We are a start-up that will carry casualties and supplies between the last good road and places that have none. We need a flying car cargo drone: a vehicle that takes off and lands vertically, flies with nobody aboard, and is driven on the road.

1. One this year, for hover trials and then for a first user crew.
2. Payload 454 kg, on the road as well as the driver, and in the air. Equipment that only the road needs may stay behind on the heaviest flights.
3. Take-off mass at most 1,995 kg; empty mass 1,595 kg.
4. It lands in a clearing of 10.5 by 7 m and hovers for 20 minutes on full tanks of filling-station petrol.
5. It holds its heading in a 10 m/s wind from any side.
6. On the road it is at most 2,590 mm wide (the US limit), reaches 90 km/h and copes with unmade tracks.
7. Two people change it between flight and road outdoors, with hand tools and no lifting gear.
8. The driver can get in and out while it is made up for the road.
9. A casualty can lie on the floor, in 1.9 by 0.5 m.
10. Someone in the cab and someone on the ground can each stop all flight power. No single wiring fault may stop it in the air, or block the stop.
11. In hover trials on level ground it must not tip past 20 degrees. Whatever prevents that may come off for the road.
12. 12 V electrics, so that our trucks can charge it.
13. Cost aim: 450,000 dollars for this first one, with no money for tooling.
14. The maker builds light aircraft and special vehicles. It has machining, sheet-metal, welding, composite, printing and paint shops, and outside suppliers for castings, forgings, mouldings, heat treatment and plating.

**Design reasoning**

**Two tonnes on petrol**

Hovering at 1,995 kg takes 19.6 kN. Batteries fall out at once: about 500 kW for 20 minutes is 170 kWh, or some 850 kg of cells. So petrol engines turn the rotors.

I compare four rotors with eight of the same total disc area. Four would be 2.8 m across. With fixed blades, thrust follows engine speed, and each large rotor has about 5.7 times the inertia (1.414⁵) for twice the thrust, so it answers slowly. Variable pitch would cure that, but adds hubs and linkages to develop. I take eight fixed-pitch rotors of 1,980 mm, each with its own engine.

Each lifts 2,446 N. The air goes through at √(2,446 / (2 × 1.225 × 3.08)) = 18 m/s, which is 44 kW ideal and 63 kW at 70% efficiency. A bought two-stroke flat four gives 82 kW at 6,500 rpm. Blade tips at that speed would run at 674 m/s, so I gear down 2.5 : 1, to 2,600 rpm and 270 m/s.

Half the rotors must turn the other way. Rather than buy engines of two hands, I reduce four with a toothed belt, which keeps the sense, and four with a spur pair, which reverses it. The belt pulls 120 N m / 50.9 mm = 2,360 N. The belt rotors also sit 90 mm lower, which lets parked blades overlap.

Six side tanks hold about (320 × 240 + 225 × 310) × 150 mm³ = 22 litres each. At an assumed 0.4 kg/kWh, those 96 kg last some 28 minutes. Hoses level the three tanks of a side, and each engine has its own feed, valve and pump.

**From six metres wide to 2,590 mm**

Open, the rotors cover about 9.3 by 6.0 m. Folding the arms upward would mean lifting some 75 kg of engine each time. I fold them level, on upright pins, so two people only push. Each engine also swivels on its arm's tip, so that it always faces outward. Corner arms are 1,240 mm long and swing 128 degrees; middle arms are 960 mm and swing 71. Folded, the four engines of a side stand in a row, just over a metre apart.

For the road each propeller is turned by hand until a plunger drops into the flywheel. Belt and gears are timed so that the blades then lie nearly lengthwise.

Each arm is a boom and a strut of 6061 box section. In the hover the corner arm's hinges, 1,260 mm apart, each take 2,446 × 1.54 / 1.26 = 3.0 kN sideways. Each arm's three pivots are 20 mm pins of 42CrMo4 in bronze bushes. The lower root hinge floats 5 mm each way, so the upper one alone sets the height and no hinge binds. Hardened 20 mm pins, 100 mm from the fold and swivel axes, lock the arms open or folded.

**Heading in a wind**

Shifting 15% of the torque between the two hands of rotor gives 8 × 252 × 0.15 = 0.30 kN m. A 10 m/s side wind can ask for about 0.7 (720 N at a metre). So the corner engines tilt sideways, front ones one way and rear ones the other. At about 10 degrees that gives 4 × 425 N × 3.68 m = 6 kN m. Vanes in the rotor wash would be lighter, but eight sets would have to fold too.

Each tilting mount rocks on a level pin, moved by a bought 12 V screw actuator with a brake. On a belt engine the thrust line lies 305 mm outboard of that pin, and the actuator's lever shrinks to 205 mm at one end of its stroke, so hovering asks up to 3.6 kN before the engine's weight takes off about 0.5. The actuator is rated 3.5 and peaks at 5. Its engine end lies on the swivel axis, so folding doesn't work it.

**Wheels, and a way out**

Driving the wheels from the lift engines would need shafts through folding joints. A separate 75 kW car engine with an automatic transaxle sits in the tail and drives the rear wheels. At 90 km/h I expect 1.5 kN of drag and 0.3 of rolling resistance, or 45 kW.

Tracks call for long travel, so each wheel has double wishbones and about 215 mm of it. At full bump the spring pushes 80 N/mm × 157 mm = 12.6 kN into a tower welded along the body post. Steering and brakes are electric, so the controllers can work them too.

Folded engines block the side doors. The driver therefore crawls over the engine to a rear door, and that sets the engine hood: its top is 1,020 mm below the roof members. It is welded stainless steel, because it is also the firewall.

**Building one**

The cost aim and a single aircraft rule out moulds and dies. A composite shell would save mass but needs a mould as large as the body. I weld the frame from sawn 6061 box, with laser-cut gussets, and bond on 0.76 mm skins and polycarbonate panes. Axles are S355, which keeps its strength better beside a weld. Gears and drums are cut from bar. Engines, wheels, brakes, dampers, rack and seat are bought.

Wiring is two separate 12 V rails, each with its battery, controller and data bus. Power looms climb the struts, with a plug on each; signal looms run under the booms. Each engine runs while either of two run lines is live. The cab's button and the ground crew's switch each drop both. A broken core drops only its own line, after 20 seconds in which a landing starts.

The frame is welded, reamed at the hinges and painted first. Then come floors and side skins, cabin equipment and engine hood, the two axles as bolted units, outriggers, doors and roof, the arms, the engines with their drives, and last the tanks. An engine comes off its arm once its swivel, lock and stop pins are out, its leads and hoses are parted and, at a corner, the actuator's bolt is drawn.

**Check against the brief**

- Payload: floor and seat are laid out for 454 kg and a driver on the road; to be tested. In the air it is missed with the road gear on, which leaves about 270 kg for fuel and load. With axles and road engine unbolted, some 500 kg, the mass fits, but the aircraft then has nothing fit to land on; skids are still to be designed.
- Take-off mass: met by limiting the load. Empty mass: missed. I estimate 1,727 kg, to be weighed. May it be counted without the road gear, at about 1,227 kg plus skids?
- Clearing: not shown. At 9.3 by 6.0 m it fits, but with only half a metre to spare all round, and its satellite receiver alone can err by more. It needs a closer fix for landing, such as a ground beacon, which is not in the model yet. Twenty minutes: to be tested.
- Heading: met on paper, 6 kN m against 0.7.
- Width: met on paper, about 2,580 mm with the outrigger poles off. That is a thin margin, which the belt adjusters of both sides at full travel would use up, and it is over Europe's 2,550. The steel cords of a fitted belt hold its adjuster far short of full travel, but the built width must be measured with the belts tight.
- 90 km/h and tracks: to be tested. The gearing allows 112.
- Changeover: folding is to be tested. Unbolting the road gear for the heaviest flights is missed: the road engine alone weighs 165 kg, too much for two people without lifting gear. Props for the body and a way to lower the engine by hand must be designed. An interlock is missed: lock pins are checked by eye, and no switch watches them. Each of the 16 needs one at its open hole, to block the starters until it is home there, and one at its folded hole, to do the same for the road gears. Where the switches sit, and how their leads pass the hinges, is still to be worked out.
- Driver's way out: met, at a crawl. From outside, a rod through the post must push back the door's bolt. An engine fire would bar this way, so the driver can also climb from the seat through a roof hatch 700 mm square, which opens from outside too. A 400 mm vent would stop a man's shoulders, which are some 500 mm wide.
- Casualty: met, about 1.95 by 0.58 m between two floor looms. These stand 24 mm high, so a loose board on 30 mm battens, not drawn yet, must go over them under wider loads.
- Stops: to be tested on the tether. In free flight the ground stop is missed, as a plug then replaces the ground crew's cable; a radio stop, with a receiver for each run line, must be added. Wiring faults: missed. The circuit bears any one broken or shorted core, but a stop lead cut right through breaks both channels, which leaves 20 seconds to land. A crushed signal loom, which holds both, could even stop all engines at once. The two channels must run apart to both switches and along every arm, each with its own leads and plugs. How the second set passes the hinges is still to be worked out.
- Tipping: missed. Outriggers with castors touch at about 16 degrees. Their bars yield where they leave the body, at 7,165 mm³ × 250 MPa / 1,785 mm = 1.0 kN, so they catch a slow tip, not a hard landing. For that, bars and poles must be stronger; the load is still to be worked out, and the catch is then to be tested.
- 12 V: met. There is no charging socket, so a truck's leads clip to the batteries.
- Cost: not costed. Sawn and laser-cut parts, one engine type and catalogue units serve it.

Two weak spots remain. Full power gives less than a fifth more thrust than the hover needs. If one engine fails, the opposite one must ease off, and six rotors would need a third more each: at full mass it cannot hover on seven. Nobody is aboard, so the remedy lies on the ground: its whole flight path must be kept clear of people, with room for it to drift as it sinks. Can your crews do that? Until you answer, this stays open. And because the lower hinge floats, the strut bends until its foot has risen 5 mm and bears on the lug above. Only then does the arm work as a triangle, and that bare contact needs a hard thrust washer, still to be designed, and watching for wear.

The model that follows has no skids, lock switches, thrust washers, landing beacon or radio stop yet, one stop lead to each switch, one signal loom on each arm, and the weak outriggers. It may not fly until lock switches, thrust washers, stop leads, signal looms and outriggers are put right, nor off its tether until it has the radio stop, nor into a clearing of 10.5 by 7 m until it has a closer fix, nor without its road gear until it has skids, nor be driven until it has the lock switches.

design.py (build123d, millimetres) builds the pieces and their assembly, and ends with product, the parts list, where each made piece names the folder of its shop programs. Its other words: bodies: what moves as one, the first standing still; joins: how the copies of a body hold; joints: a tree, each at 0 in the pose drawn; stops: copies that meet at the end of a range; loops: pins that close a linkage; couples: gears, screws, belts and cables; rolls: how it runs on the floor; springs: their two ends; cables: drawn only; order: each copy with the way it comes from, and how far; show: about six seconds of the product at work; along: threaded on before the wire is fixed; carries: the load of its use; yearly: how many are made in a year; spec: the ratings, loads, sizes and flows of such a product; drives: what moves each axis; tools: tool points with their payload; balances: it walks, flies, swims or balances; tolerances: datums, sizes and fits that matter, by piece. Part 1 of 6:

FILE: design.py
"""A roadable aircraft with eight piston-driven rotors on folding arms. The four corner engines tilt sideways to steer it.

The nose points to -y and the port side to +x."""

import cmath
import math
from collections import defaultdict, namedtuple

from build123d import *


Section = namedtuple("Section", "w h wall")
Pan = namedtuple("Pan", "t radius corners flanges")  # flanges: {edge: (height over all, [(along, up, d), ...])}
SIDES = (1, -1)

# ---- Stock sheet, plate and sections
SKIN, DOOR_T, PAN_T, SHEET, PLATE, ARM_T, PAD_T, LUG_T, MOUNT_T, DRIVE_T, HOOD_T = 0.76, 1.52, 2.28, 3.04, 4.76, 6.35, 7.94, 9.53, 12.7, 38.1, 0.76
PANE, NOSE_PANE = 2, 3
RAIL, CROSS, STUD, WAIST, BRACE = Section(50, 100, 3), Section(50, 100, 2), Section(50, 50, 2), Section(50, 30, 3), Section(25, 25, 2)
STUB, MIDDLE_POST, BEARER, SIDE_FRAME = Section(80, 75, 5), Section(50, 100, 6), Section(40, 40, 3), Section(25, 40, 2)
TOWER, TOWER_POST = Section(110, 65, 4), Section(120, 80, 4)
BOOM, STRUT, BLOCK = Section(65, 80, 4), Section(65, 65, 3), Section(65, 65, 0)
OUTRIGGER, POLE, POLE_TIP = Section(50, 50, 2.5), Section(44, 44, 2.5), Section(38, 38, 3)
AXLE_TUBE, AXLE_TIE, EYE, NOSE_BLOCK, TOE_BLOCK = Section(50, 50, 3), Section(60, 30, 4), Section(40, 40, 0), Section(80, 45, 0), Section(55, 30, 0)
CLEAR = {3: 3.4, 4: 4.5, 5: 5.5, 6: 6.6, 8: 9, 10: 11, 12: 13, 16: 17, 20: 21}  # clearance holes
PITCH = {3: 0.5, 4: 0.7, 5: 0.8, 6: 1, 8: 1.25, 10: 1.5, 12: 1.75, 14: 2, 16: 2, 20: 2.5, 22: 1.5, 36: 1.5}
NUT_HOLE, NUT_L, NUT_NECK, CLINCH_HOLE = {5: 7, 6: 9}, {5: 12, 6: 15}, 3, 5.4  # rivet nuts carry the threads in thin walls

# ---- Body
HALF_W, HALF_L, BELLY, ROOF = 590, 2900, 680, 2180
INNER, RAIL_X = HALF_W - RAIL.w, HALF_W - RAIL.w / 2
DECK, EAVE, WAIST_Z = BELLY + RAIL.h, ROOF - RAIL.h, (BELLY + ROOF) / 2
FLOOR, POST_L, LOW_Z, HIGH_Z = DECK + PAN_T, EAVE - DECK, BELLY + RAIL.h / 2, ROOF - RAIL.h / 2
CORNER_Y, MID_Y, DOOR_Y, SILL_Y = HALF_L - RAIL.h / 2, 1470, 445, HALF_L - RAIL.w / 2
END_BAY, MID_BAY = CORNER_Y - MID_Y - RAIL.h, MID_Y - RAIL.h / 2 - DOOR_Y - STUD.w / 2
BRACE_RUN, BRACE_RISE, BRACE_INSET = 580, (POST_L - WAIST.h) / 2, 20
BRACE_L, BRACE_MITRE = math.hypot(BRACE_RUN, BRACE_RISE), math.degrees(math.atan2(BRACE_RUN, BRACE_RISE))
HATCH_Y, HATCH, HATCH_SCREW, CATCH_Y, CATCH_TOP = -2250, 700, (250, 380), 300, 68  # wide enough to climb out
FLOOR_BEAMS = (-MID_Y, -DOOR_Y, DOOR_Y)
ROOF_BEAMS = (-SILL_Y, -MID_Y, -DOOR_Y, DOOR_Y, MID_Y, SILL_Y)
BEARERS, TRACK_BEARERS = (-2540, -1130, -830), (-150, 150, 790, 1130)
SKIN_LAP, PANE_LAP, DRIP, DRIP_H = 8, 32, 30, 70
SLEEVE, RAIL_SLEEVE, WASHER_T = Section(20, 0, 3.5), Section(25, 0, 6), 2.5
LOOM, GALLERY, HOSE, HEAVY, SIGNAL, LEAD = 16, 14, 10, 10, 10, 6  # cables and hoses, outside
LOOM_Z, SIGNAL_Z, LOOM_HOLE, PANEL_HOLE, LEAD_HOLE, GLAND_HOLE, RIVET_HOLE = 960, 1925, 24, 40, 10, 12.4, 6.1
DOORWAY, DOOR_Z, REAR_DOOR_Z = (408, 802, 1983), (785, 1995), (755, 2108)
WINDOW_W, LOWER_WINDOW, UPPER_WINDOW, VENT_WINDOW = 720, (880, 1350), (1400, 1930), (300, 380)
HINGE_L, HINGE_SET, HINGE_RISE, LEAF_SCREW = 1000, 20, 9, 35
POST_SCREWS, DOOR_SCREWS, LATCH_SCREWS, LATCH_HOLE, REAR_LATCH_Z = (-450, -150, 150, 450), (-450, 0, 450), (-20, 20), 14.5, 1250
SIDE_STILE_Y, SIDE_RAIL_Z, SIDE_RIVETS, STILE_RIVETS = DOOR_Y - HINGE_SET - LEAF_SCREW, (820, 1965), range(-325, 326, 130), (900, 1040, 1560, 1720, 1880)
PULL_SCREWS, PULL_FOOT, SIDE_PULL, REAR_PULL = (-76, 76), 4, (SIDE_STILE_Y, 1230), WAIST_Z
STILE_X, DOOR_RAIL_Z, DOOR_RIVET_HOLE, DOOR_GAP, SEAL_W = 522, (812, 2060), 4.1, 3, 20
CORNER_PIN, CORNER_SCREW, BOLT_D, BOLT_RISE, BOLT_THROW = (5, -2), -21, 10, 10, 20  # the rear door's hinge, from the body's corner, and its bolt
NOSE, NOSE_INSET, NOSE_BAR, NOSE_RING, NOSE_TIP, CAP_WALL = 830, 4, 40, 0.42, 0.16, 3
NOSE_W, NOSE_H = HALF_W - NOSE_INSET, (ROOF - BELLY) / 2 - NOSE_INSET
MIRROR_Z, MIRROR_SCREWS = 1470, (-20, 20)
CAMERA_Y, ANTENNA_Y, LASHING_Y = SILL_Y, -DOOR_Y, 1130

# ---- Fuel tanks
TANK_YS, TANK_Z, TANK_W, TANK_TOP, TANK_H, TANK_KNEE, TANK_D = (-1920, -860, 860), 850, 320, 130, 550, 240, 150
TANK_SCREWS = [(s * y, z) for y, z in ((80, LOW_Z), (45, WAIST_Z)) for s in SIDES]
BOSS_D, BOSS_PILOT, BOSS_H, BOSS_THREAD = 54, 44, 14, 36
OUTLET, OUTLET_L, OUTLET_HOLE, TAILS, TAIL_THREAD, TAIL_L, SENDER_THREAD, SENDER_H = Section(40, 40, 0), 82, 24, (30, 58), 12, 36, 16, 14

# ---- Cabin equipment
SEAT_Y, SEAT_RAIL, SEAT_X, SEAT_SPAN = -2045, 18, 180, 410
SEAT_YS = [SEAT_Y + s * SEAT_SPAN / 2 for s in SIDES]
SEAT_BOLTS = [(a * SEAT_X, b * SEAT_SPAN / 2) for a in SIDES for b in SIDES]
CONSOLE_Y, CONSOLE_SCREWS, CONSOLE_H = -2680, [(x, y) for x in (-130, 130) for y in (-90, 90)], 520
UNIT_FOOT, DASH, DASH_HOLE, COLUMN_RAKE, COLUMN_RISE, WHEEL_LOCK = 5, ((-120, 120), (-140, 100)), 26, 30, 40, 135
PEDAL_X, PEDAL_PIVOT, PEDAL_RAKE, PEDAL_L, PEDAL_TRAVEL = 85, (55, 20), 50, 170, 20
Unit = namedtuple("Unit", "piece x y turn span")  # a bought unit on a plate, with a screw span to each side of its middle
DASH_UNITS = (Unit("Steering column", 0, 64, 0, 44), Unit("Display", 0, -65, 0, 105), Unit("Radio", 0, -118, 0, 48))
PEDALS = [Unit("Pedal base", s * PEDAL_X, 0, 90, 85) for s in SIDES]
BATTERY, BATTERY_AT, BATTERY_LEDGE, BATTERY_SCREWS = (195, 130, 170), (330, -1280), 10, [(0, -82), (0, 82)]
TERMINAL_X, TERMINAL_H, STOP_X, GUARD_T, PLUG_D, PLUG_AT, BREAKAWAY_L = 70, 16, 75, 2, 22, (2200, -760), 55
POWER_Y, POWER_SCREW, SOCKET_ROWS, BATTERY_DROP, WIRE_Z = -1280, 195, (16, 74), 218, 45
TERMINAL_RAIL, RAIL_Y = (172, 15, 80), 95  # half length, half depth, height
POWER_UNITS = [Unit("Charge splitter", 0, 0, 90, 52)] + [unit for s in SIDES for unit in (
    Unit("Safety relay", s * 62, 25, 90, 42), Unit("Power module", s * 110, -48, 0, 62), Unit("Contactor", s * 140, 35, 45, 32), Unit("Terminal rail", 0, s * RAIL_Y, 0, 180))]
LOOM_X, BRAKE_X, STOP_LEAD_X = {"Corner": 125, "Middle": 160}, 60, 30  # sockets of the lower row
SENDER_XS, RACK_LEAD_X, ROAD_LOOM_X, AERIAL_X = (56, 28), -92, 120, 160  # sockets of the upper row
CASE, CASE_Y, CASE_FEET, BOBBIN_H = (280, 130, 50), -950, [(x, y) for x in (-124, 124) for y in (-45, 45)], 15
BOARD_XS, SOCKET_XS, GLAND_Z = (-60, 60), (-30, 30), 20
GLAND_XS = [board + x for board in BOARD_XS for x in SOCKET_XS]
TREAD, TREAD_H, TREAD_POSTS = ((-200, 200), (-1420, -720)), 100, [(s * 185, y) for s in SIDES for y in (-1400, -1045, -740)]
BOARD, BOARD_HOLES, STANDOFF_H, PEG_Y = (100, 80, 1.6), [(x, y) for x in (-45, 45) for y in (-35, 35)], 8, -35.3
TRACK_X, TRACK_Y, TRACK_L = 350, 490, 1500
BELLY_HOLE, TETHER_HOLE, CAB_HOLE, LANE_X, AERIAL_HOLE = (0, -760), (0, -690), (300, -1720), 470, 45

# ---- Arms. u runs along the boom from the fold axis
Arm = namedtuple("Arm", "name y length open regulator")  # open: degrees from square to the wall, toward the middle of the body
CORNER, MIDDLE = Arm("Corner", CORNER_Y, 1240, -42, 700), Arm("Middle", MID_Y, 960, 15, 555)
STOWED, PARKED, HINGE_OUT = 86, 81, 65  # 2580 wide over drums and parked blades
HINGE_X, STUB_L, LUG_R = HALF_W + HINGE_OUT, 105, 38
HINGE_GAP, BUSH_OD, BUSH_L, BUSH_FLANGE, PIN_D, PIN_HOLE, PIN_THREAD, PIN_HEX = 5, 25, 25, 4.5, 20, 20, 16, 30
BUSH_TIGHT = 0.04  # bushes are this much larger than their reamed seats
BOOM_Z, FOOT_Z = ROOF - STUB.h - HINGE_GAP - BOOM.h / 2, BELLY + STUB.h + HINGE_GAP + BOOM.h / 2
BOOM_TOP, BOOM_UNDER, FOOT_TOP = BOOM_Z + BOOM.h / 2, BOOM_Z - BOOM.h / 2, FOOT_Z + BOOM.h / 2
PIN_GRIP = STUB.h + BOOM.h + 2 * HINGE_GAP + LUG_T
SWIVEL_H = PIN_GRIP - 2 * (HINGE_GAP + LUG_T)
FOOT_END, STRUT_FOOT, STRUT_HEAD = 200, 100, 170
STOP_R, STOP_D, STOP_HOLE, LOCK_R, LOCK_D, LOCK_HOLE, QUADRANT_R, LOCK_LIFT = 64, 16, 15.97, 100, 20, 20.1, 124, 110  # stops and locks
PAD_W, PAD_H = 92, 120  # under the corner quadrants
OIL_U, SIDE_SCREWS = 420, (-35, 35)
PUMP_AT, PUMP_SCREWS, PUMP_ENDS, PUMP_RISE, JOINER_L, JOINER_RISE = 340, (-90, 90), (-105, 215), 32, 130, 20  # along the strut, and off its faces
BOOM_TIES, STRUT_TIE, STRAP_W, STRAP_T = (290, 460), 730, 8, 1.2  # cable ties: from each end of the boom, and up the strut
ARM_SLEEVE, SLEEVE_HOLE = Section(12, 0, 2.5), 12.1
TIP_RIVETS, FOOT_RIVETS, END_RIVETS = (-270, -160), (70, 160), (60, 120)

# ---- Tilt of the corner engines. A boxed stub stands square out of the arm's plane, toward the vehicle's end; an actuator runs from its lobes to the engine's foot
BRACKET_AT, BRACKET_MITRE = 1160, 32  # up the strut; the mitre turns the lobes to face the engine
BRACKET_REACH = 186
GUSSET_ENDS, GUSSET_REACH, BRACKET_RIVETS, STUB_RIVETS = (-310, 60), {"Outer": 158, "Inner": 198}, (-200, -60), (70, 135)  # along the strut, and out from it
LOBE_R, LOBE_EYE = 32, (30, 125)  # the eye lies so far along the mitre and up the strut
TILT_X, TILT_Z, KNUCKLE_W, KNUCKLE_Z, KNUCKLE_NOSE, KNUCKLE_ROOT = 96, 2037, 65, (1930, 2125), 24, 28  # the hinge lies lengthwise, inside the engine's mount
HORN_Z, HORN_W, HORN_FOOT = 1802, 108, 1768  # the actuator's eye lies on the swivel axis, so that folding doesn't work it
ACTUATOR_W, ACTUATOR_TOP, ACTUATOR_SPAN, ACTUATOR_NOSE, ACTUATOR_PLUG, TILT_STROKE = 68, 75, (48, 225), 250, (243, 58), 38  # 10 degrees each way
TILT_BALL, TILT_EYE, TILT_ROD, TILT_NUT = 26, 40, 22, (130, 160)

# ---- Engine unit. x runs outward from the swivel axis
MOUNT_W, MOUNT_Z, MOUNT_SCREWS = 240, (1890, 2185), [(y, z) for y in (-85, 85) for z in (1925, 2150)]
ISOLATOR_D, ISOLATOR_H, ISOLATOR_HOLE, CRANK_X, ENGINE_DECK = 60, 22, 32, 195, 2150
ENGINE_BACK = HINGE_OUT + MOUNT_T + ISOLATOR_H
CYLINDERS = ((1, 2095), (1, 1960), (-1, 2060), (-1, 1925))
FILTER_X, FILTER_Y, SERVO_X, SERVO_Z = 470, 105, 430, 1960
DECK_SCREWS, PILOT_D = [(x, y) for x in (-32, 32) for y in (-32, 32)], 48
DECK_DOWEL_X, DECK_DOWEL_D, DECK_DOWEL_DEPTH = 52, 12, 15  # clocks a gear case on its pilot, and takes the torque of crank and rotor
CRANK_D, STUB_D, STUB_SEAT, STUB_TOP, STUB_KEY = 40, 30, 2200, 2276, 8  # crank stub with a key to DIN 6885
HEADER_D, HEADER_WALL, HEADER_R, HEADER_LEG, HEADER_X, HEADER_Z = 50, 1.5, 75, 100, 105, 2070  # pipe 50 on this radius
SILENCER_D, SILENCER_Y, SILENCER_Z, STAY_Z, STAY_W, STAY_SCREW = 130, 390, (1715, 2060), 1845, 50, 100
SILENCER_X = HEADER_X + 2 * HEADER_R
STAY_X = SILENCER_X + SILENCER_D / 2 + 10
BEARING, JOURNAL_D, SLIDING_D, TIGHT_SEAT, SLIDING_SEAT = (35, 72, 17), 35.01, 34.96, 71.98, 72.02  # 6207; the ring that turns is the tight one
PINION_BEARING, PINION_JOURNAL, PINION_SEAT, LEAD_IN = (45, 75, 16), 45.01, 75.02, 1  # 6009
SHAFT_NUT, SHAFT_KEY, KEY_L, KEY_H, KEY_DEPTH, KEYWAY_DEPTH, WASHER_D = 20, 10, 45, 8, 5, 3.3, 50
PROP_D, PROP_HUB_D, PROP_HUB_H, PROP_PCD, PROP_SPIGOT, SPIGOT_H = 1980, 126, 95, 101.6, 80, 8  # light aircraft flange, 6 x M8
BLADE = ((55, 50, 50, 0), (95, 50, 48, 20), (190, 118, 30, 27), (310, 150, 22, 22), (520, 135, 15, 15), (760, 106, 10, 11), (950, 78, 6, 9), (PROP_D / 2, 56, 4, 8))  # radius, chord, thickness, pitch angle
TENON_D, TENON_W, BELT_TRAVEL, PLATE_END = 28, 20.8, (-16, 8), 255  # the axle slides in to fit the belt, and out to tension it
PULLEY_TEETH, DRUM_TEETH, BELT_PITCH, CORD_RISE, GROOVE_ANGLE, GROOVE_H, GROOVE_ROOT = 32, 80, 10, 0.91, 50, 2.35, 5.4  # profile AT10 to ISO 17396
PULLEY_D, DRUM_D = (round(teeth * BELT_PITCH / math.pi - 2 * CORD_RISE, 2) for teeth in (PULLEY_TEETH, DRUM_TEETH))
BELT_CENTRES, BELT_W, BELT_T, DRUM_H, DRUM_FLANGE, GUIDE_D, GUIDE_T = 205.6, 100, 2, 104, 2350, 112, 3  # the centres suit a belt of 100 teeth
DRUM_RIM, DRUM_WEB, DRUM_BEARINGS, LINER_D, LINER_STEP, LINER_TIGHT = 9, 10, (2215, 2293), (80, 82), 2262, 0.08
MODULE, PINION_TEETH, WHEEL_TEETH, SHIFT, GEAR_W, GEAR_Z, BACKLASH = 3, 20, 50, 0.3, 36, STUB_SEAT, 0.15
GEAR_CENTRES, GEAR_FLANGE, SLEEVE_D, SEAL, CRANK_SEAL = MODULE * (PINION_TEETH + WHEEL_TEETH) / 2, 2440, 50, (62, 7), (52, 7)
CASE_Z, CASE_FLOOR, CASE_TOP, COVER_T, SPINE_TOP, NECK_D, NECK_TOP = 2188, 2196, 2260, 12, 2306, 96, 2375
CASE_R, CASE_RIM, PEDESTAL_R, SPINE_R, CASE_BEARINGS, END_PLAY = (68, 92), 12, (56, 46), (46, 50), (CASE_FLOOR - BEARING[2], 2320), 0.4
KEY_ZS = (2230, 2390)
RATIO, FLYWHEEL_D, FLYWHEEL_Z, HOUSING_Z = WHEEL_TEETH / PINION_TEETH, 156, (1792, 1806), 1775
PARK_R, PARK_PIN, PARK_THREAD, PARK_STROKE, CRANK_PARKED = 62, 10, 16, 12, 180 / PINION_TEETH - PARKED * RATIO  # the flywheel's parking plunger

# ---- Axles. x runs outward, y from the wheel's axis
AXLE_Y, WHEEL_X, WHEEL_Z, TYRE_W, RIM_D = 1670, 1045, 355, 235, 406  # tyre 235/65 R16
KINGPIN_X, BALL_RISE, BULKHEAD_Y = 925, 135, 130
Wishbone = namedtuple("Wishbone", "name pivot ball leg")
LOWER = Wishbone("Lower", (400, 610), (KINGPIN_X, WHEEL_Z - BALL_RISE), Section(28, 0, 3))
UPPER = Wishbone("Upper", (640, 705), (KINGPIN_X, WHEEL_Z + BALL_RISE), Section(35, 0, 4))  # it carries the spring
BUMP = 20  # degrees of the lower wishbone, for about 200 mm at the wheel
EYE_L, PIVOT_D, PIVOT_OD, PIVOT_FLANGE, NOSE_L, NOSE_BACK, LEG_Y = 48, 25, 30, 3, 56, 85, 19.5
EYE_PLAY, PIVOT_THREAD, SHOULDER_L, NOSE_HOLE, AXLE_TIE_X = 0.6, 20, 30, 25, 410
EYE_Y = BULKHEAD_Y - LUG_T / 2 - PIVOT_FLANGE - EYE_PLAY - EYE_L / 2
BALL_D, BALL_W, RING_D, RING_W, SHANK_W, FITTED_HOLE = 44, 70, 60, 16, 24, 12.2
DAMPER_TOP, DAMPER_RISE, DAMPER_EYE, DAMPER_FORK, SPRING_SEAT = (HALF_W + TOWER_POST.w - TOWER.w / 2, 1410), 45, 32, 32.8, 400
TOWER_Z, TOWER_BEAM_L, TOWER_GUSSET_H, TOWER_SPAN, TOWER_TAPER = 1460, 215, 300, (1020, 1870), 25
TOWER_RIVETS, BEAM_RIVETS = [(y, z) for y in (-20, 20) for z in (35, 110, 185, 260)], [(y, TOWER.h / 2) for y in (90, 155, 220)]
UPRIGHT_T, UPRIGHT_ARM, EAR_T, HUB_OD, HUB_SEAT = 44, 110, 25, 74, 74.03
CALLIPER_SCREWS, CALLIPER_THREAD, CALLIPER_HALF = (90, 36), 12, 50
GRIPS = {"Tower bolt": DAMPER_FORK + 2 * LUG_T, "Damper bolt": DAMPER_FORK + 2 * PLATE, "Steering bolt": BALL_W + 0.2 + 2 * ARM_T, "Ball bolt": BALL_W + 2 * EAR_T, "Tilt bolt": DAMPER_FORK + 2 * PAD_T}
FIT_THREAD_L = 20
HUB_SCREWS, HUB_FLANGE = [(x, y) for x in (-38, 38) for y in (-38, 38)], 12
TIE_INNER, RACK_END, RACK_CASE, RACK_SCREW, RACK_TRAVEL = (480, 652), 450, 370, 250, 75
TIE_IN, TIE_Y, ARM_BOLTS = 40, 160, (82, 112)  # the ball lies behind and inboard of the kingpin, so that the inner wheel steers more
RACK_Y = BULKHEAD_Y + LUG_T / 2 + 40
AXLE_BOLTS, HUB_FACE, DISC_HAT, WHEEL_PCD, RIM_WEB = (-70, 70), 1032, 6, 114.3, 22
JOINT_IN, JOINT_OUT, YOKE_BACK, SLIP, SLIP_SQUARE = (260, 630), (854, WHEEL_Z), 46, 180, 28  # half shafts
CRADLE_X, CRADLE_Y, ENGINE_FEET, ALTERNATOR_AT = 200, 2625, (1860, 2455), (-215, 1970, 940)
CRADLE_START = AXLE_Y + BULKHEAD_Y + LUG_T / 2
CRADLE_L = CRADLE_Y + RAIL.w / 2 - CRADLE_START

# ---- Hood over the road engine: a firewall low enough to crawl over to the rear door
BAY_Y, HOOD_GAP = (MID_Y + RAIL.w / 2, CRADLE_Y - RAIL.w / 2), PLATE  # the hood clears the frame and its welds all round
HOOD_Y, HOOD_Z, HOOD_RIB, HOOD_RIBS = (BAY_Y[0] + HOOD_GAP, BAY_Y[1] - HOOD_GAP), (BELLY + 30, 1060), Section(20, 40, 1.5), (1770, 2050, 2330)
HOOD_SCREWS, HOOD_HOLE_Z, HOOD_HOLE_X, SNUG = (-450, -150, 150, 450), 860, 430, 6  # a hole is SNUG larger than the cable that its grommet seals

# ---- Outriggers
OUTRIGGER_L, OUTRIGGER_BOLT, POLE_X, TIP_X, POLE_BOLT, TIP_BOLT = 2250, 400, (875, 1750), (1550, 2400), 1025, 1660
POLE_HOLE = 10.5  # for shoulder bolts, whose nuts can't crush the tubes
OUTRIGGER_SET = 8  # the bolts stand this far out from the sill's centre, and the bar twice as far
DOUBLER, DOUBLER_RIVETS = (130, 40), (-45, 45)
CASTOR_X, CASTOR_Z, CASTOR_D, CASTOR_TRAIL = 2375, 460, 250, 35
POLE_Z = BELLY - OUTRIGGER.wall - POLE.h / 2
TIP_Z = POLE_Z + POLE.h / 2 - POLE.wall - POLE_TIP.h / 2


# ================================================================ Features

def sin(degrees):
    return math.sin(math.radians(degrees))


def cos(degrees):
    return math.cos(math.radians(degrees))


def polar(r, degrees):
    return r * cos(degrees), r * sin(degrees)


def block(x, y, z, mode=Mode.ADD):
    """A box between pairs of coordinates; one number stands for that much to each side."""
    spans = [sorted(v) if isinstance(v, tuple) else (-v, v) for v in (x, y, z)]
    with Locations([tuple(a for a, _ in spans)]):
        Box(*(b - a for a, b in spans), align=Align.MIN, mode=mode)


def rod(a, b, d, mode=Mode.ADD):
    """A cylinder from point a to point b."""
    way = Vector(b) - Vector(a)
    with Locations(Plane(a, z_dir=way)):
        Cylinder(d / 2, way.length, align=(Align.CENTER, Align.CENTER, Align.MIN), mode=mode)


def bore(a, b, d):
    rod(a, b, d, Mode.SUBTRACT)


def drilled(points, d, z0, z1):
    """Holes along z at these points."""
    with Locations([(x, y, (z0 + z1) / 2) for x, y in points]):
        Cylinder(d / 2, abs(z1 - z0), mode=Mode.SUBTRACT)


def seat(x, d, mouth, floor):
    """A bore along z with a lead-in at its mouth."""
    drilled([(x, 0)], d, mouth, floor)
    with Locations(Plane((x, 0, mouth), z_dir=(0, 0, floor - mouth))):
        Cone(d / 2 + LEAD_IN, d / 2, LEAD_IN, align=(Align.CENTER, Align.CENTER, Align.MIN), mode=Mode.SUBTRACT)


def slotted(points, d, plane, depth):
    """Slots that take up the scatter of a long row of screws, along the plane's y."""
    with BuildSketch(plane) as slots:
        with Locations(points):
            SlotOverall(d + 4, d, rotation=90)
    extrude(slots.sketch, depth, mode=Mode.SUBTRACT)


def quarter_groove(r, start, hand, z0, z1):
    """The track of a latch's stop pin, round z."""
    with BuildSketch(Plane.XY.offset(z0)) as groove:
        with BuildLine(mode=Mode.PRIVATE) as track:
            CenterArc((0, 0), r, start, hand * 90)
        SlotArc(track.edge(), LATCH_PIN + 0.1)
    return Solid.extrude(groove.sketch.face(), (0, 0, z1 - z0))


def outline(corners, plane=Plane.XY):
    """A sketch from corners (x, y), or (x, y, radius) where they are rounded."""
    with BuildSketch() as sketch:
        Polygon(*[c[:2] for c in corners], align=None)
        for x, y, r in (c for c in corners if len(c) > 2):
            fillet(sketch.vertices().sort_by_distance((x, y, 0))[0], r)
    face = sketch.face()
    return plane * (face if face.normal_at().Z > 0 else -face)


def oblong(x, y, r=0, plane=Plane.XY):
    return outline([(a, b, r) if r else (a, b) for a, b in ((x[0], y[0]), (x[1], y[0]), (x[1], y[1]), (x[0], y[1]))], plane)


def wrap(r0, r1, centres, z=0):
    """The outline of a band round two circles, the second at x = centres."""
    a = math.degrees(math.acos((r0 - r1) / centres))
    (x0, y0), (x1, y1) = polar(r0, a), polar(r1, a)
    with BuildSketch() as sketch:
        with BuildLine():
            ThreePointArc((x0, y0), (-r0, 0), (x0, -y0))
            Line((x0, -y0), (centres + x1, -y1))
            ThreePointArc((centres + x1, -y1), (centres + r1, 0), (centres + x1, y1))
            Line((centres + x1, y1), (x0, y0))
        make_face()
    return Pos(0, 0, z) * sketch.face()


def turned(profile, mode=Mode.ADD):
    """Revolves (radius, z) corners about z."""
    revolve(outline(profile, Plane.XZ), Axis.Z, mode=mode)


def sawn(section, length, mitre=0, lean=1):
    """A length of box, bar or round tube along x, both ends cut at the same mitre; with lean -1 they lean toward each other."""
    w, h, wall = section
    with BuildPart() as stock:
        with BuildSketch(Plane.YZ.offset(-w)):
            Rectangle(w, h) if h else Circle(w / 2)
            if wall:
                Rectangle(w - 2 * wall, h - 2 * wall, mode=Mode.SUBTRACT) if h else Circle(w / 2 - wall, mode=Mode.SUBTRACT)
        extrude(amount=length + 2 * w)
        split(bisect_by=Plane((0, 0, 0), z_dir=(cos(mitre), -sin(mitre), 0)), keep=Keep.TOP)
        split(bisect_by=Plane((length, 0, 0), z_dir=(cos(mitre), -sin(lean * mitre), 0)), keep=Keep.BOTTOM)
    add(stock.part)


def pan_edges(pan):
    """For each flange: its root, direction, length, height, holes, and how far it runs on at each end to close the corner."""
    count = len(pan.corners)
    points = [Vector(*c) for c in pan.corners]
    ways = [(points[(k + 1) % count] - points[k]).normalized() for k in range(count)]
    for k, (height, holes) in pan.flanges.items():
        relief = 1 if len(pan.flanges) == count else 0
        closing = [relief * (pan.radius * math.tan(math.radians(ways[k].get_angle(ways[j % count])) / 2) + 0.75) for j in (k - 1, k + 1)]
        yield points[k] + ways[k] * relief, ways[k], (points[(k + 1) % count] - points[k]).length - 2 * relief, height, holes, closing


def folded(pan):
    """A flat base on z = 0 with flanges bent up square."""
    t, r = pan.t, pan.radius
    extrude(outline(pan.corners), t)
    for root, way, length, height, holes, (before, after) in pan_edges(pan):
        out = Vector(way.Y, -way.X, 0)
        across = Plane(root + way * length, x_dir=out, z_dir=-way)
        with BuildSketch() as bend:
            with Locations((0, r + t)):
                Circle(r + t)
                Circle(r, mode=Mode.SUBTRACT)
            Rectangle(r + t, r + t, align=Align.MIN, mode=Mode.INTERSECT)
        extrude(across * bend.face(), length, dir=-way)
        extrude(oblong((r, r + t), (r + t, height), plane=across.offset(-after)), length + before + after, dir=-way)
        for along, up, d in holes:
            centre = root + way * (length / 2 + along) + Vector(0, 0, up)
            bore(centre, centre + out * (r + 2 * t), d)


def keyway(bore_d, width, z0, z1):
    """A hub's keyway to DIN 6885, toward +x."""
    block((0, bore_d / 2 + KEYWAY_DEPTH), width / 2, (z0, z1), Mode.SUBTRACT)


def spur(teeth, shift, z):
    """An involute gear's outline with a tooth on +x."""
    pitch = MODULE * teeth / 2
    base, root, tip = pitch * cos(20), pitch - (1.25 - shift) * MODULE, pitch + (1 + shift) * MODULE
    thickness = MODULE * (math.pi / 2 + 2 * shift * sin(20) / cos(20)) - BACKLASH

    def half(r):
        involute = [math.tan(a) - a for a in (math.radians(20), math.acos(min(base / r, 1)))]
        return math.degrees(thickness / (2 * pitch) + involute[0] - involute[1])

    radii = [max(base, root + 0.4 * MODULE), pitch, tip]
    foot, step, edges = half(radii[0]) + math.degrees(0.15 * MODULE / root), 360 / teeth, []
    for a in (k * step for k in range(teeth)):
        rising, falling = ([polar(r, a + s * half(r)) for r in radii] for s in (-1, 1))
        edges += [Edge.make_line(polar(root, a - foot), rising[0]), Edge.make_three_point_arc(*rising), Edge.make_line(rising[2], falling[2]),
                  Edge.make_three_point_arc(*falling[::-1]), Edge.make_line(falling[0], polar(root, a + foot)), Edge.make_line(polar(root, a + foot), polar(root, a + step - foot))]
    return Pos(0, 0, z) * Face(Wire(edges))


def bolt_circle(pcd, count, start=0):
    return [polar(pcd / 2, start + 360 * k / count) for k in range(count)]


# ================================================================ Body frame: 6061 box section, TIG welded

def make_floor_rail():
    with BuildPart() as rail:
        sawn(RAIL, 2 * HALF_L)
        drilled([(HALF_L + s * AXLE_Y + y, 0) for s in SIDES for y in AXLE_BOLTS], RAIL_SLEEVE.w, -RAIL.h, RAIL.h)
        for x in (HALF_L + tank + y for tank in TANK_YS for y, z in TANK_SCREWS if z < DECK):
            bore((x, -RAIL.w, 0), (x, 0, 0), NUT_HOLE[6])
    return rail.part


def make_roof_rail():
    with BuildPart() as rail:
        sawn(RAIL, 2 * HALF_L)
    return rail.part


def cross_member(section, bolts=(), screws=(), off=0, d=5, hood=0):
    """hood: the side on which the engine hood is screwed to it."""
    with BuildPart() as member:
        sawn(section, 2 * INNER)
        for x in bolts:
            drilled([(INNER + x, off)], RAIL_SLEEVE.w, -section.h, section.h)
        for x in screws:
            drilled([(INNER + x, 0)], NUT_HOLE[d], 0, section.h)
        for x in HOOD_SCREWS if hood else ():
            bore((INNER + x, 0, 0), (INNER + x, hood * section.w, 0), NUT_HOLE[5])
    return member.part


def make_cross_member():
    return cross_member(CROSS)


def make_floor_bearer():
    return cross_member(BEARER)


def make_track_bearer():
    return cross_member(BEARER, screws=(-TRACK_X, TRACK_X), d=6)


def make_end_sill():
    return cross_member(RAIL, bolts=(-OUTRIGGER_BOLT, OUTRIGGER_BOLT), off=OUTRIGGER_SET)


def make_cradle_member():
    return cross_member(RAIL, bolts=(-CRADLE_X, CRADLE_X), hood=-1)


def make_seat_member():
    return cross_member(RAIL, bolts=(-SEAT_X, SEAT_X))


def make_aerial_member():
    return cross_member(CROSS, screws=MIRROR_SCREWS)


def make_firewall_member():
    return cross_member(RAIL, hood=1)


def sleeve(tube, section=SLEEVE):
    """Welded through a box section, so that a bolt can't crush it."""
    with BuildPart() as spacer:
        sawn(section, tube.h)
    return spacer.part


def make_rail_sleeve():
    return sleeve(RAIL, RAIL_SLEEVE)


def make_axle_sleeve():
    return sleeve(AXLE_TUBE)


def make_outrigger_sleeve():
    return sleeve(OUTRIGGER)


def make_tip_sleeve():
    return sleeve(POLE_TIP)


def make_hatch_member():
    return cross_member(STUD, screws=(-HATCH_SCREW[0], HATCH_SCREW[0]))


def post(section=RAIL, out=1):
    """Stands along x with out * y outward; the arm's loom passes through it, and its signal branch rises inside it."""
    sawn(section, POST_L)
    bore((LOOM_Z - DECK, -RAIL.w, 0), (LOOM_Z - DECK, RAIL.w, 0), LOOM_HOLE)
    bore((SIGNAL_Z - DECK, 0, 0), (SIGNAL_Z - DECK, out * RAIL.w, 0), LOOM_HOLE)


def make_front_post():
    with BuildPart() as front:
        post()
        for z in MIRROR_SCREWS:
            bore((MIRROR_Z + z - DECK, 0, 0), (MIRROR_Z + z - DECK, RAIL.w, 0), NUT_HOLE[5])
    return front.part


def make_middle_post():
    with BuildPart() as middle:
        post(MIDDLE_POST)
    return middle.part


def make_rear_hinge_post():
    with BuildPart() as rear:
        post()
        for z in POST_SCREWS:
            bore((POST_L / 2 + z, 0, RAIL.h / 2 + CORNER_SCREW), (POST_L / 2 + z, RAIL.w, RAIL.h / 2 + CORNER_SCREW), NUT_HOLE[5])
    return rear.part


KEEPER_HOLE = BOLT_D + 0.5


def make_rear_latch_post():
    """The bolt's hole runs right through, so that a rod pushes the bolt back from outside."""
    x, z = REAR_LATCH_Z - DECK, RAIL.h / 2 + DOOR_GAP - BRACE.h - BOLT_RISE
    with BuildPart() as rear:
        post(out=-1)
        bore((x, -RAIL.w, z), (x, RAIL.w, z), KEEPER_HOLE)
    return rear.part


def door_post(screws):
    sawn(STUD, POST_L)
    for z in screws:
        bore((POST_L / 2 + z, 0, 0), (POST_L / 2 + z, STUD.w, 0), NUT_HOLE[5])


def make_hinge_post():
    with BuildPart() as jamb:
        door_post(POST_SCREWS)
    return jamb.part


def make_latch_post():
    with BuildPart() as jamb:
        door_post(LATCH_SCREWS)
        bore((POST_L / 2, -STUD.w, 0), (POST_L / 2, STUD.w, 0), LATCH_HOLE)
    return jamb.part


def waist_rail(length, tank):
    with BuildPart() as rail:
        sawn(WAIST, length)
        for x in (tank + y for y, z in TANK_SCREWS if z > DECK):
            bore((x, -WAIST.w, 0), (x, 0, 0), NUT_HOLE[6])
    return rail.part


def make_end_waist_rail():
    return waist_rail(END_BAY, -TANK_YS[0] - MID_Y - RAIL.h / 2)


def make_middle_waist_rail():
    return waist_rail(MID_BAY, TANK_YS[2] - DOOR_Y - STUD.w / 2)


def make_brace():
    with BuildPart() as brace:
        sawn(BRACE, BRACE_L, BRACE_MITRE)
    return brace.part


def make_hinge_stub():
    with BuildPart() as stub:
        sawn(STUB, STUB_L)
        drilled([(HINGE_OUT, 0)], PIN_HOLE, -STUB.h, STUB.h)
    return stub.part


def make_clevis_lug():
    with BuildPart() as lug:
        with BuildSketch():
            Circle(LUG_R)
            Rectangle(HINGE_OUT, 2 * LUG_R, align=(Align.MAX, Align.CENTER))
            Circle(PIN_HOLE / 2, mode=Mode.SUBTRACT)
        extrude(amount=LUG_T)
    return lug.part


def quadrant(arm, back=HINGE_OUT, root=LUG_R, waist=()):
    """The clevis lug that also stops and locks a pivot: a slot for the stop pin, a lock hole at each end."""
    first, last = arm.open - 8, STOWED + (11 if waist else 14)
    with BuildPart() as plate:
        with BuildSketch():
            with BuildLine():
                ThreePointArc(polar(QUADRANT_R, first), polar(QUADRANT_R, (first + last) / 2), polar(QUADRANT_R, last))
                Polyline(polar(QUADRANT_R, last), *waist, (-back, root), (-back, -root), (0, -LUG_R - 8), polar(LOCK_R + 8, first - 7), polar(QUADRANT_R, first))
            make_face()
            Circle(PIN_HOLE / 2, mode=Mode.SUBTRACT)
            with BuildLine(mode=Mode.PRIVATE) as track:
                CenterArc((0, 0), STOP_R, arm.open, STOWED - arm.open)
            SlotArc(track.edge(), STOP_D + 0.4, mode=Mode.SUBTRACT)
        extrude(amount=LUG_T)
        drilled([polar(LOCK_R, a) for a in (arm.open, STOWED)], LOCK_HOLE, 0, LUG_T)
    return plate.part


def make_corner_quadrant():
    """Waisted, so that the engine's mount tilts past it."""
    return quadrant(CORNER, root=KNUCKLE_ROOT, waist=[(-20, 55), (-44, KNUCKLE_ROOT + 4)])


def make_middle_quadrant():
    return quadrant(MIDDLE)


def make_post_quadrant():
    """A corner quadrant, shortened by the pad that it stands on."""
    return quadrant(CORNER, HINGE_OUT - PAD_T, PAD_W / 2 - 2)


def make_quadrant_pad():
    """Spans the corner post's thin face, and takes the rotor's torque into its side walls."""
    with BuildPart() as pad:
        extrude(oblong((-PAD_W / 2, PAD_W / 2), (-PAD_H / 2, PAD_H / 2), 10), PAD_T)
    return pad.part


def make_lashing_eye():
    with BuildPart() as eye:
        extrude(outline([(-30, 0), (30, 0), (20, 56, 18), (-20, 56, 18)]), ARM_T)
        drilled([(0, 32)], 26, 0, ARM_T)
    return eye.part


TOWER_POST_L, TOWER_TIP = TOWER_SPAN[1] - TOWER_SPAN[0], TOWER_POST.h / 2 + TOWER_BEAM_L


def make_tower_post():
    """Stands along x with +y outward. It is welded all along the middle post, so that the spring bears in its plane; its ends taper off."""
    with BuildPart() as tube:
        sawn(TOWER_POST, TOWER_POST_L, TOWER_TAPER, -1)
        for y, z in TOWER_RIVETS:
            bore((TOWER_Z + z - TOWER_SPAN[0], 0, y), (TOWER_Z + z - TOWER_SPAN[0], TOWER_POST.w, y), RIVET_HOLE)
    return tube.part


def make_tower_gusset():
    edge = TOWER_POST.h / 2 - 6
    with BuildPart() as gusset:
        extrude(outline([(-edge, 6, 5), (TOWER_TIP - 6, 6, 5), (TOWER_TIP - 6, TOWER.h + 5, 5), (edge, TOWER_GUSSET_H, 5), (-edge, TOWER_GUSSET_H, 5)]), PLATE)
        drilled(TOWER_RIVETS + BEAM_RIVETS, RIVET_HOLE, 0, PLATE)
    return gusset.part


def make_tower_web():
    """The gusset's mate on the beam's inner side."""
    with BuildPart() as web:
        extrude(outline([(0, -10), (TOWER_BEAM_L + 6, -10, 5), (TOWER_BEAM_L + 6, TOWER.h + 8, 5), (10, TOWER_GUSSET_H), (0, TOWER_GUSSET_H)]), LUG_T)
    return web.part


def make_tower_beam():
    with BuildPart() as beam:
        sawn(TOWER, TOWER_BEAM_L)
        for y, _ in BEAM_RIVETS:
            bore((y - TOWER_POST.h / 2, 0, 0), (y - TOWER_POST.h / 2, -TOWER.w, 0), RIVET_HOLE)
    return beam.part


def damper_lug(reach, root, t):
    with BuildPart() as lug:
        with BuildSketch():
            Circle(19)
            Polygon((-root / 2, -reach), (root / 2, -reach), (19, 0), (-19, 0), align=None)
            Circle(FITTED_HOLE / 2, mode=Mode.SUBTRACT)
        extrude(amount=t)
    return lug.part


def make_tower_lug():
    """Its root spans the beam from wall to wall."""
    return damper_lug(TOWER_Z - DAMPER_TOP[1], TOWER.w - 6, LUG_T)


# ================================================================ Nose, skins, panes and doors

NOSE_FACES = {"side": (NOSE_H, math.hypot(NOSE, NOSE_W)), "top": (NOSE_W, math.hypot(NOSE, NOSE_H))}  # half base, slant height


def nose_lattice(half, slant):
    """One face of the nose: ridge bars, a ring bar and a closed tip."""
    def inside(y):
        return half * (1 - y / slant) - NOSE_BAR * math.hypot(half, slant) / slant

    ring = NOSE_RING * slant
    with BuildPart() as lattice:
        extrude(outline([(-half, 0), (half, 0), (0, slant)]), SHEET)
        for low, high in ((NOSE_BAR, ring - 15), (ring + 15, slant * (1 - NOSE_TIP) - 25)):
            extrude(outline([(-inside(low), low, 6), (inside(low), low, 6), (inside(high), high, 6), (-inside(high), high, 6)]), SHEET, mode=Mode.SUBTRACT)
    return lattice.part


def nose_pane(half, slant):
    low, high = 15, slant * (1 - NOSE_TIP) - 8
    edge = [half * (1 - y / slant) - 16 for y in (low, high)]
    with BuildPart() as pane:
        extrude(outline([(-edge[0], low, 6), (edge[0], low, 6), (edge[1], high, 6), (-edge[1], high, 6)]), NOSE_PANE)
    return pane.part


def make_nose_side_lattice():
    return nose_lattice(*NOSE_FACES["side"])


def make_nose_top_lattice():
    return nose_lattice(*NOSE_FACES["top"])


def make_nose_side_pane():
    return nose_pane(*NOSE_FACES["side"])


def make_nose_top_pane():
    return nose_pane(*NOSE_FACES["top"])


def make_nose_cap():
    """A pyramid over the tip; z = 0 is the lattices' inner apex."""
    def pyramid(out, mode):
        lifts = [out * slant / run for run, slant in ((NOSE_W, NOSE_FACES["side"][1]), (NOSE_H, NOSE_FACES["top"][1]))]
        levels = (-NOSE_TIP * NOSE, min(lifts) - 2)
        halves = [((lifts[0] - z) * NOSE_W / NOSE, (lifts[1] - z) * NOSE_H / NOSE, z) for z in levels]
        loft([oblong((-x, x), (-y, y), plane=Plane.XY.offset(z)) for x, y, z in halves], ruled=True, mode=mode)

    with BuildPart() as cap:
        pyramid(SHEET + CAP_WALL, Mode.ADD)
        pyramid(SHEET, Mode.SUBTRACT)
    return cap.part


def make_side_skin():
    half, low, high = DOORWAY
    end = MID_Y - RAIL.h / 2 + SKIN_LAP - 2
    with BuildPart() as skin:
        extrude(oblong((-end, end), (BELLY + SKIN_LAP, ROOF - SKIN_LAP)), SKIN)
        extrude(oblong((-half, half), (low, high), 8), SKIN, mode=Mode.SUBTRACT)
        drilled([(tank + y, z) for tank in TANK_YS[1:] for y, z in TANK_SCREWS], CLEAR[6] + 0.4, 0, SKIN)  # ISO 273 coarse
        drilled([(-DOOR_Y, WAIST_Z + z) for z in POST_SCREWS] + [(DOOR_Y, WAIST_Z + z) for z in LATCH_SCREWS], CLEAR[6], 0, SKIN)
        drilled([(DOOR_Y, WAIST_Z)], LATCH_HOLE + 1, 0, SKIN)
    return skin.part


def make_rear_skin():
    with BuildPart() as skin:
        extrude(oblong((MID_Y + RAIL.h / 2 - SKIN_LAP / 2, CORNER_Y - RAIL.h / 2 + SKIN_LAP / 2), (BELLY + 50, WAIST_Z + WAIST.h / 2), 3), SKIN)
    return skin.part


def side_pane(low):
    with BuildPart() as pane:
        extrude(oblong((MID_Y + RAIL.h / 2 - PANE_LAP, CORNER_Y - RAIL.h / 2 + PANE_LAP), (low, EAVE - 2), 10), PANE)
    return pane.part


def make_cab_pane():
    return side_pane(FLOOR + 20)


def make_rear_pane():
    return side_pane(WAIST_Z - WAIST.h / 2)


def make_cab_skylight():
    with BuildPart() as pane:
        extrude(oblong((-HALF_W, HALF_W), (-HALF_L, -MID_Y - 1), 6), PANE)
        extrude(oblong((-HATCH / 2, HATCH / 2), (HATCH_Y - HATCH / 2, HATCH_Y + HATCH / 2), 30), PANE, mode=Mode.SUBTRACT)
        drilled([(a * HATCH_SCREW[0], HATCH_Y + b * HATCH_SCREW[1]) for a in SIDES for b in SIDES], NUT_HOLE[5], 0, PANE)
    return pane.part


def make_rear_skylight():
    with BuildPart() as pane:
        extrude(oblong((-HALF_W, HALF_W), (MID_Y + 1, HALF_L), 6), PANE)
        drilled([(x, CAMERA_Y) for x in MIRROR_SCREWS], NUT_HOLE[5], 0, PANE)
        drilled([(0, CAMERA_Y - AERIAL_HOLE)], LEAD_HOLE, 0, PANE)
    return pane.part


def make_roof_skin():
    with BuildPart() as roof:
        extrude(oblong((-HALF_W, HALF_W), (-MID_Y, MID_Y), 3), SKIN)
        drilled([(x, ANTENNA_Y) for x in MIRROR_SCREWS], CLEAR[6], 0, SKIN)
        drilled([(0, ANTENNA_Y + AERIAL_HOLE)], LEAD_HOLE, 0, SKIN)
    return roof.part


DRIP_CAP = Pan(SKIN, 2, [(-HALF_W, HALF_L - RAIL.w), (HALF_W, HALF_L - RAIL.w), (HALF_W, HALF_L + DRIP), (-HALF_W, HALF_L + DRIP)], {2: (DRIP_H, [])})

def make_drip_cap():
    """Over the rear door; drawn upside down."""
    with BuildPart() as cap:
        folded(DRIP_CAP)
        drilled([(x, CAMERA_Y) for x in MIRROR_SCREWS], CLEAR[6], 0, SKIN)
    return cap.part


def make_belly_skin():
    with BuildPart() as skin:
        extrude(oblong((-HALF_W + SKIN_LAP, HALF_W - SKIN_LAP), (-MID_Y - 15, MID_Y + 15), 3), SKIN)
        drilled([BELLY_HOLE], PANEL_HOLE, 0, SKIN)
        drilled([TETHER_HOLE], GLAND_HOLE, 0, SKIN)
    return skin.part


def make_cab_floor():
    with BuildPart() as floor:
        extrude(oblong((-INNER + 2, INNER - 2), (-SILL_Y + 12, -MID_Y - 0.5), 3), PAN_T)
        drilled([(x, SEAT_Y + y) for x, y in SEAT_BOLTS], CLEAR[16], 0, PAN_T)
        drilled([(x, CONSOLE_Y + y) for x, y in CONSOLE_SCREWS], NUT_HOLE[6], 0, PAN_T)
        drilled([(s * CAB_HOLE[0], CAB_HOLE[1]) for s in SIDES], PANEL_HOLE, 0, PAN_T)
    return floor.part


FLOOR_NUTS = [(s * BATTERY_AT[0] + x, BATTERY_AT[1] + y) for s in SIDES for x, y in BATTERY_SCREWS] + [(s * POWER_SCREW, POWER_Y) for s in SIDES] + [(x, CASE_Y + y) for x, y in CASE_FEET] + TREAD_POSTS


def make_cargo_floor():
    with BuildPart() as floor:
        extrude(oblong((-INNER + 2, INNER - 2), (-MID_Y + 0.5, MID_Y + 20), 3), PAN_T)
        drilled(FLOOR_NUTS, NUT_HOLE[6], 0, PAN_T)
        drilled([(s * TRACK_X, y) for s in SIDES for y in TRACK_BEARERS], CLEAR[8], 0, PAN_T)
        drilled([BELLY_HOLE], PANEL_HOLE, 0, PAN_T)
    return floor.part


def make_tail_floor():
    with BuildPart() as floor:
        extrude(oblong((-INNER + 2, INNER - 2), (CRADLE_Y + 14, SILL_Y - 8), 3), PAN_T)
    return floor.part


HOOD_BEND, HOOD_X, HOOD_H = 1.5, INNER - HOOD_GAP - HOOD_T, HOOD_Z[1] - HOOD_Z[0]
HOOD_EDGE = HOOD_BEND + HOOD_T
HOOD_HOLES = [(0, LOOM), (ALTERNATOR_AT[0], HEAVY), (-HOOD_HOLE_X, LEAD), (HOOD_HOLE_X, LEAD)]
HOOD_FIXING = [(x, HOOD_Z[1] - LOW_Z, CLEAR[6]) for x in HOOD_SCREWS]
HOOD = Pan(HOOD_T, HOOD_BEND, [(s * HOOD_X, y) for y, signs in ((HOOD_Y[0] + HOOD_EDGE, (-1, 1)), (HOOD_Y[1] - HOOD_EDGE, (1, -1))) for s in signs],
           {0: (HOOD_H, HOOD_FIXING + [(-x, HOOD_Z[1] - HOOD_HOLE_Z, d + SNUG) for x, d in HOOD_HOLES]), 2: (HOOD_H, HOOD_FIXING)})


def make_engine_hood():
    """Top, front and back; drawn upside down."""
    with BuildPart() as hood:
        folded(HOOD)
    return hood.part


def make_hood_side():
    (front, back), (low, top) = HOOD_Y, HOOD_Z
    with BuildPart() as side:
        extrude(outline([(front, low), (back, low), (back, top, HOOD_EDGE), (front, top, HOOD_EDGE)]), HOOD_T)
    return side.part


def make_hood_rib():
    with BuildPart() as rib:
        sawn(HOOD_RIB, 2 * HOOD_X)
    return rib.part


def make_hood_packer():
    """Slid into the gap once the hood is in, so that its screws clamp solid."""
    with BuildPart() as packer:
        extrude(oblong((-HOOD_X, HOOD_X), (-15, 15), 3), HOOD_GAP)
        drilled([(x, 0) for x in HOOD_SCREWS], CLEAR[8], 0, HOOD_GAP)
    return packer.part


def make_hood_seal():
    """Drawn as it is squeezed."""
    with BuildPart() as seal:
        block(HOOD_Y, (LOW_Z - 15, LOW_Z + 15), (0, HOOD_GAP))
    return seal.part


def pull_screws(pull):
    return [(pull[0], pull[1] + z) for z in PULL_SCREWS]


# A side door is a sheet, bonded and riveted to a welded frame of box section that lies in the doorway
FRAME_RIVETS = [(y, z) for y in SIDE_RIVETS for z in SIDE_RAIL_Z] + [(SIDE_STILE_Y, z) for z in STILE_RIVETS]
SIDE_RAIL_L, SIDE_STILE_L, SIDE_STILE_Z = 2 * SIDE_STILE_Y + SIDE_FRAME.w, SIDE_RAIL_Z[1] - SIDE_RAIL_Z[0] - SIDE_FRAME.w, SIDE_RAIL_Z[0] + SIDE_FRAME.w / 2


def make_side_door_rail():
    with BuildPart() as rail:
        sawn(SIDE_FRAME, SIDE_RAIL_L)
        drilled([(SIDE_RAIL_L / 2 + y, 0) for y in SIDE_RIVETS], DOOR_RIVET_HOLE, 0, SIDE_FRAME.h)
    return rail.part


def make_side_hinge_stile():
    with BuildPart() as stile:
        sawn(SIDE_FRAME, SIDE_STILE_L)
        drilled([(WAIST_Z + z - SIDE_STILE_Z, 0) for z in DOOR_SCREWS], NUT_HOLE[5], 0, SIDE_FRAME.h)
    return stile.part


def make_side_latch_stile():
    with BuildPart() as stile:
        sawn(SIDE_FRAME, SIDE_STILE_L)
        drilled([(z - SIDE_STILE_Z, 0) for z in STILE_RIVETS], DOOR_RIVET_HOLE, 0, SIDE_FRAME.h)
        drilled([(z - SIDE_STILE_Z, 0) for _, z in pull_screws(SIDE_PULL)], NUT_HOLE[6], -SIDE_FRAME.h, SIDE_FRAME.h)
    return stile.part


def make_side_door():
    with BuildPart() as door:
        extrude(oblong((HINGE_SET - DOOR_Y + 10, DOOR_Y - 15), DOOR_Z, 25), SHEET)
        drilled([(-SIDE_STILE_Y, WAIST_Z + z) for z in DOOR_SCREWS], NUT_HOLE[5], 0, SHEET)
        half, (low, high), (vent_w, vent_h) = WINDOW_W / 2, UPPER_WINDOW, VENT_WINDOW
        extrude(oblong((-half, half), LOWER_WINDOW, 50), SHEET, mode=Mode.SUBTRACT)
        extrude(oblong((-half, vent_w - half), (low, low + vent_h), 20), SHEET, mode=Mode.SUBTRACT)
        x, z = vent_w - half + 20, low + vent_h + 20
        extrude(outline([(x, low, 20), (half, low, 50), (half, high, 50), (-half, high, 50), (-half, z, 20), (x, z, 30)]), SHEET, mode=Mode.SUBTRACT)
        drilled(pull_screws(SIDE_PULL), NUT_HOLE[6], 0, SHEET)
        drilled(FRAME_RIVETS, DOOR_RIVET_HOLE, 0, SHEET)
    return door.part


def make_door_pane():
    with BuildPart() as pane:
        extrude(oblong((-WINDOW_W / 2 - 14, WINDOW_W / 2 + 14), (LOWER_WINDOW[0] - 20, UPPER_WINDOW[1] + 20), 50), PANE)
    return pane.part


# The rear door is one plain panel as wide as the body, bonded to a frame of box section. Its hinge lies round the corner, and its bolt and pull are inside
DOOR_RAIL_L, STILE_Z = 2 * STILE_X + BRACE.w, DOOR_RAIL_Z[0] + BRACE.w / 2
STILE_L = DOOR_RAIL_Z[1] - DOOR_RAIL_Z[0] - BRACE.w


def make_rear_door():
    with BuildPart() as door:
        extrude(oblong((-HALF_W, HALF_W), REAR_DOOR_Z, 3), DOOR_T)
    return door.part


def make_door_seal():
    """Drawn as it is squeezed; it stops at the hinge's flap."""
    low, high = REAR_DOOR_Z
    with BuildPart() as seal:
        for inset, mode in ((3, Mode.ADD), (3 + SEAL_W, Mode.SUBTRACT)):
            block(HALF_W - inset, (low + inset, high - inset), (0, DOOR_GAP), mode)
        block((INNER, HALF_W), (WAIST_Z - HINGE_L / 2 - 1, WAIST_Z + HINGE_L / 2 + 1), (0, DOOR_GAP), Mode.SUBTRACT)
    return seal.part


def make_door_rail():
    with BuildPart() as rail:
        sawn(BRACE, DOOR_RAIL_L)
    return rail.part


def make_hinge_stile():
    with BuildPart() as stile:
        sawn(BRACE, STILE_L)
    return stile.part


def make_latch_stile():
    with BuildPart() as stile:
        sawn(BRACE, STILE_L)
        drilled([(REAR_LATCH_Z + z - STILE_Z, 0) for z in LATCH_SCREWS], NUT_HOLE[5], 0, BRACE.h)
        drilled([(REAR_PULL + z - STILE_Z, 0) for z in PULL_SCREWS], NUT_HOLE[6], 0, BRACE.h)
    return stile.part


def make_corner_leaf():
    """The fixed half of the rear door's hinge, on the side wall x = 0; the body's end is y = 0."""
    x, y = CORNER_PIN
    with BuildPart() as leaf:
        block((0, 3), (CORNER_SCREW - 9, y - 5), HINGE_L / 2)
        for s in SIDES:
            block((0, x), (y - 6, y), (s * HINGE_L / 4, s * HINGE_L / 2))
            rod((x, y, s * HINGE_L / 4), (x, y, s * HINGE_L / 2), 9)
        rod((x, y, -HINGE_L / 2), (x, y, HINGE_L / 2), 5)
        slotted([(CORNER_SCREW, z) for z in POST_SCREWS], CLEAR[5], Plane.YZ, 3)
    return leaf.part


def make_corner_flap():
    """It passes between panel and post to the door's stile."""
    (x, y), half = CORNER_PIN, HINGE_L / 4 - 0.1
    with BuildPart() as flap:
        block((STILE_X + BRACE.w / 2 - HALF_W, 0), (0.2, DOOR_GAP), HINGE_L / 2)
        block((0, x), (0.2, DOOR_GAP), half)
        rod((x, y, -half), (x, y, half), 9)
        bore((x, y, -half), (x, y, half), 5.1)
    return flap.part


BOLT_KNOB, BOLT_END = 25, 65


def make_bolt_barrel():
    """On the stile's inner face z = 0; the bolt shoots toward -x."""
    half = BRACE.w / 2
    with BuildPart() as barrel:
        extrude(oblong((-half, half), (-30, 30), 4), 3)
        block((-half, BOLT_END), 8, (0, BOLT_RISE + 8))
        bore((-half, 0, BOLT_RISE), (BOLT_END, 0, BOLT_RISE), BOLT_D + 0.1)
        block((BOLT_KNOB - 3, BOLT_KNOB + BOLT_THROW + 3), 3.1, (BOLT_RISE, BOLT_RISE + 8), Mode.SUBTRACT)
        drilled([(0, y) for y in LATCH_SCREWS], CLEAR[5], 0, 3)
    return barrel.part


def make_door_bolt():
    """Drawn shot; its detents lie inside"""
    tip = -BRACE.w / 2 - BOLT_THROW
    with BuildPart() as bolt:
        rod((tip, 0, BOLT_RISE), (BOLT_END - BOLT_THROW, 0, BOLT_RISE), BOLT_D)
        chamfer(bolt.edges().sort_by(Axis.X)[0], 2)
        block((BOLT_KNOB - 3, BOLT_KNOB + 3), 3, (BOLT_RISE, BOLT_RISE + 12))
        rod((BOLT_KNOB, 0, BOLT_RISE + 12), (BOLT_KNOB, 0, BOLT_RISE + 36), 18)
    return bolt.part


def make_door_pull():
    half = [(52, 35, 8), (52, 0), (88, 0), (88, PULL_FOOT), (62, PULL_FOOT), (62, 45, 14)]
    with BuildPart() as pull:
        extrude(outline(half + [(-c[0], *c[1:]) for c in half[::-1]], Plane.XZ), 8, both=True)
        drilled([(x, 0) for x in PULL_SCREWS], CLEAR[6], 0, PULL_FOOT)
    return pull.part


def make_hinge_leaf():
    """The fixed half of a continuous hinge on the face x = 0, its pin along z."""
    with BuildPart() as leaf:
        block((0, 3), (-32, -7), HINGE_L / 2)
        for s in SIDES:
            block((0, HINGE_RISE), (-8, 0), (s * HINGE_L / 4, s * HINGE_L / 2))
            rod((HINGE_RISE, 0, s * HINGE_L / 4), (HINGE_RISE, 0, s * HINGE_L / 2), 12)
        rod((HINGE_RISE, 0, -HINGE_L / 2), (HINGE_RISE, 0, HINGE_L / 2), 6)
        slotted([(-HINGE_SET, z) for z in POST_SCREWS], CLEAR[5], Plane.YZ, 3)
    return leaf.part


def make_hinge_flap():
    half = HINGE_L / 4 - 0.1
    with BuildPart() as flap:
        block((SHEET, SHEET + 3), (7, LEAF_SCREW + 10), HINGE_L / 2)
        block((SHEET + 1, HINGE_RISE), (0, 8), half)
        rod((HINGE_RISE, 0, -half), (HINGE_RISE, 0, half), 10)
        bore((HINGE_RISE, 0, -half), (HINGE_RISE, 0, half), 6.1)
        slotted([(LEAF_SCREW, z) for z in DOOR_SCREWS], CLEAR[5], Plane.YZ, 10)
    return flap.part


SIDE_LATCH_IN = -SKIN - STUD.w - 2  # the latches reach through their posts
LATCH_SQUARE, LEVER_T, LATCH_STOP, CATCH_STOP, LATCH_PIN = 7, 6, 9.5, 7, 3
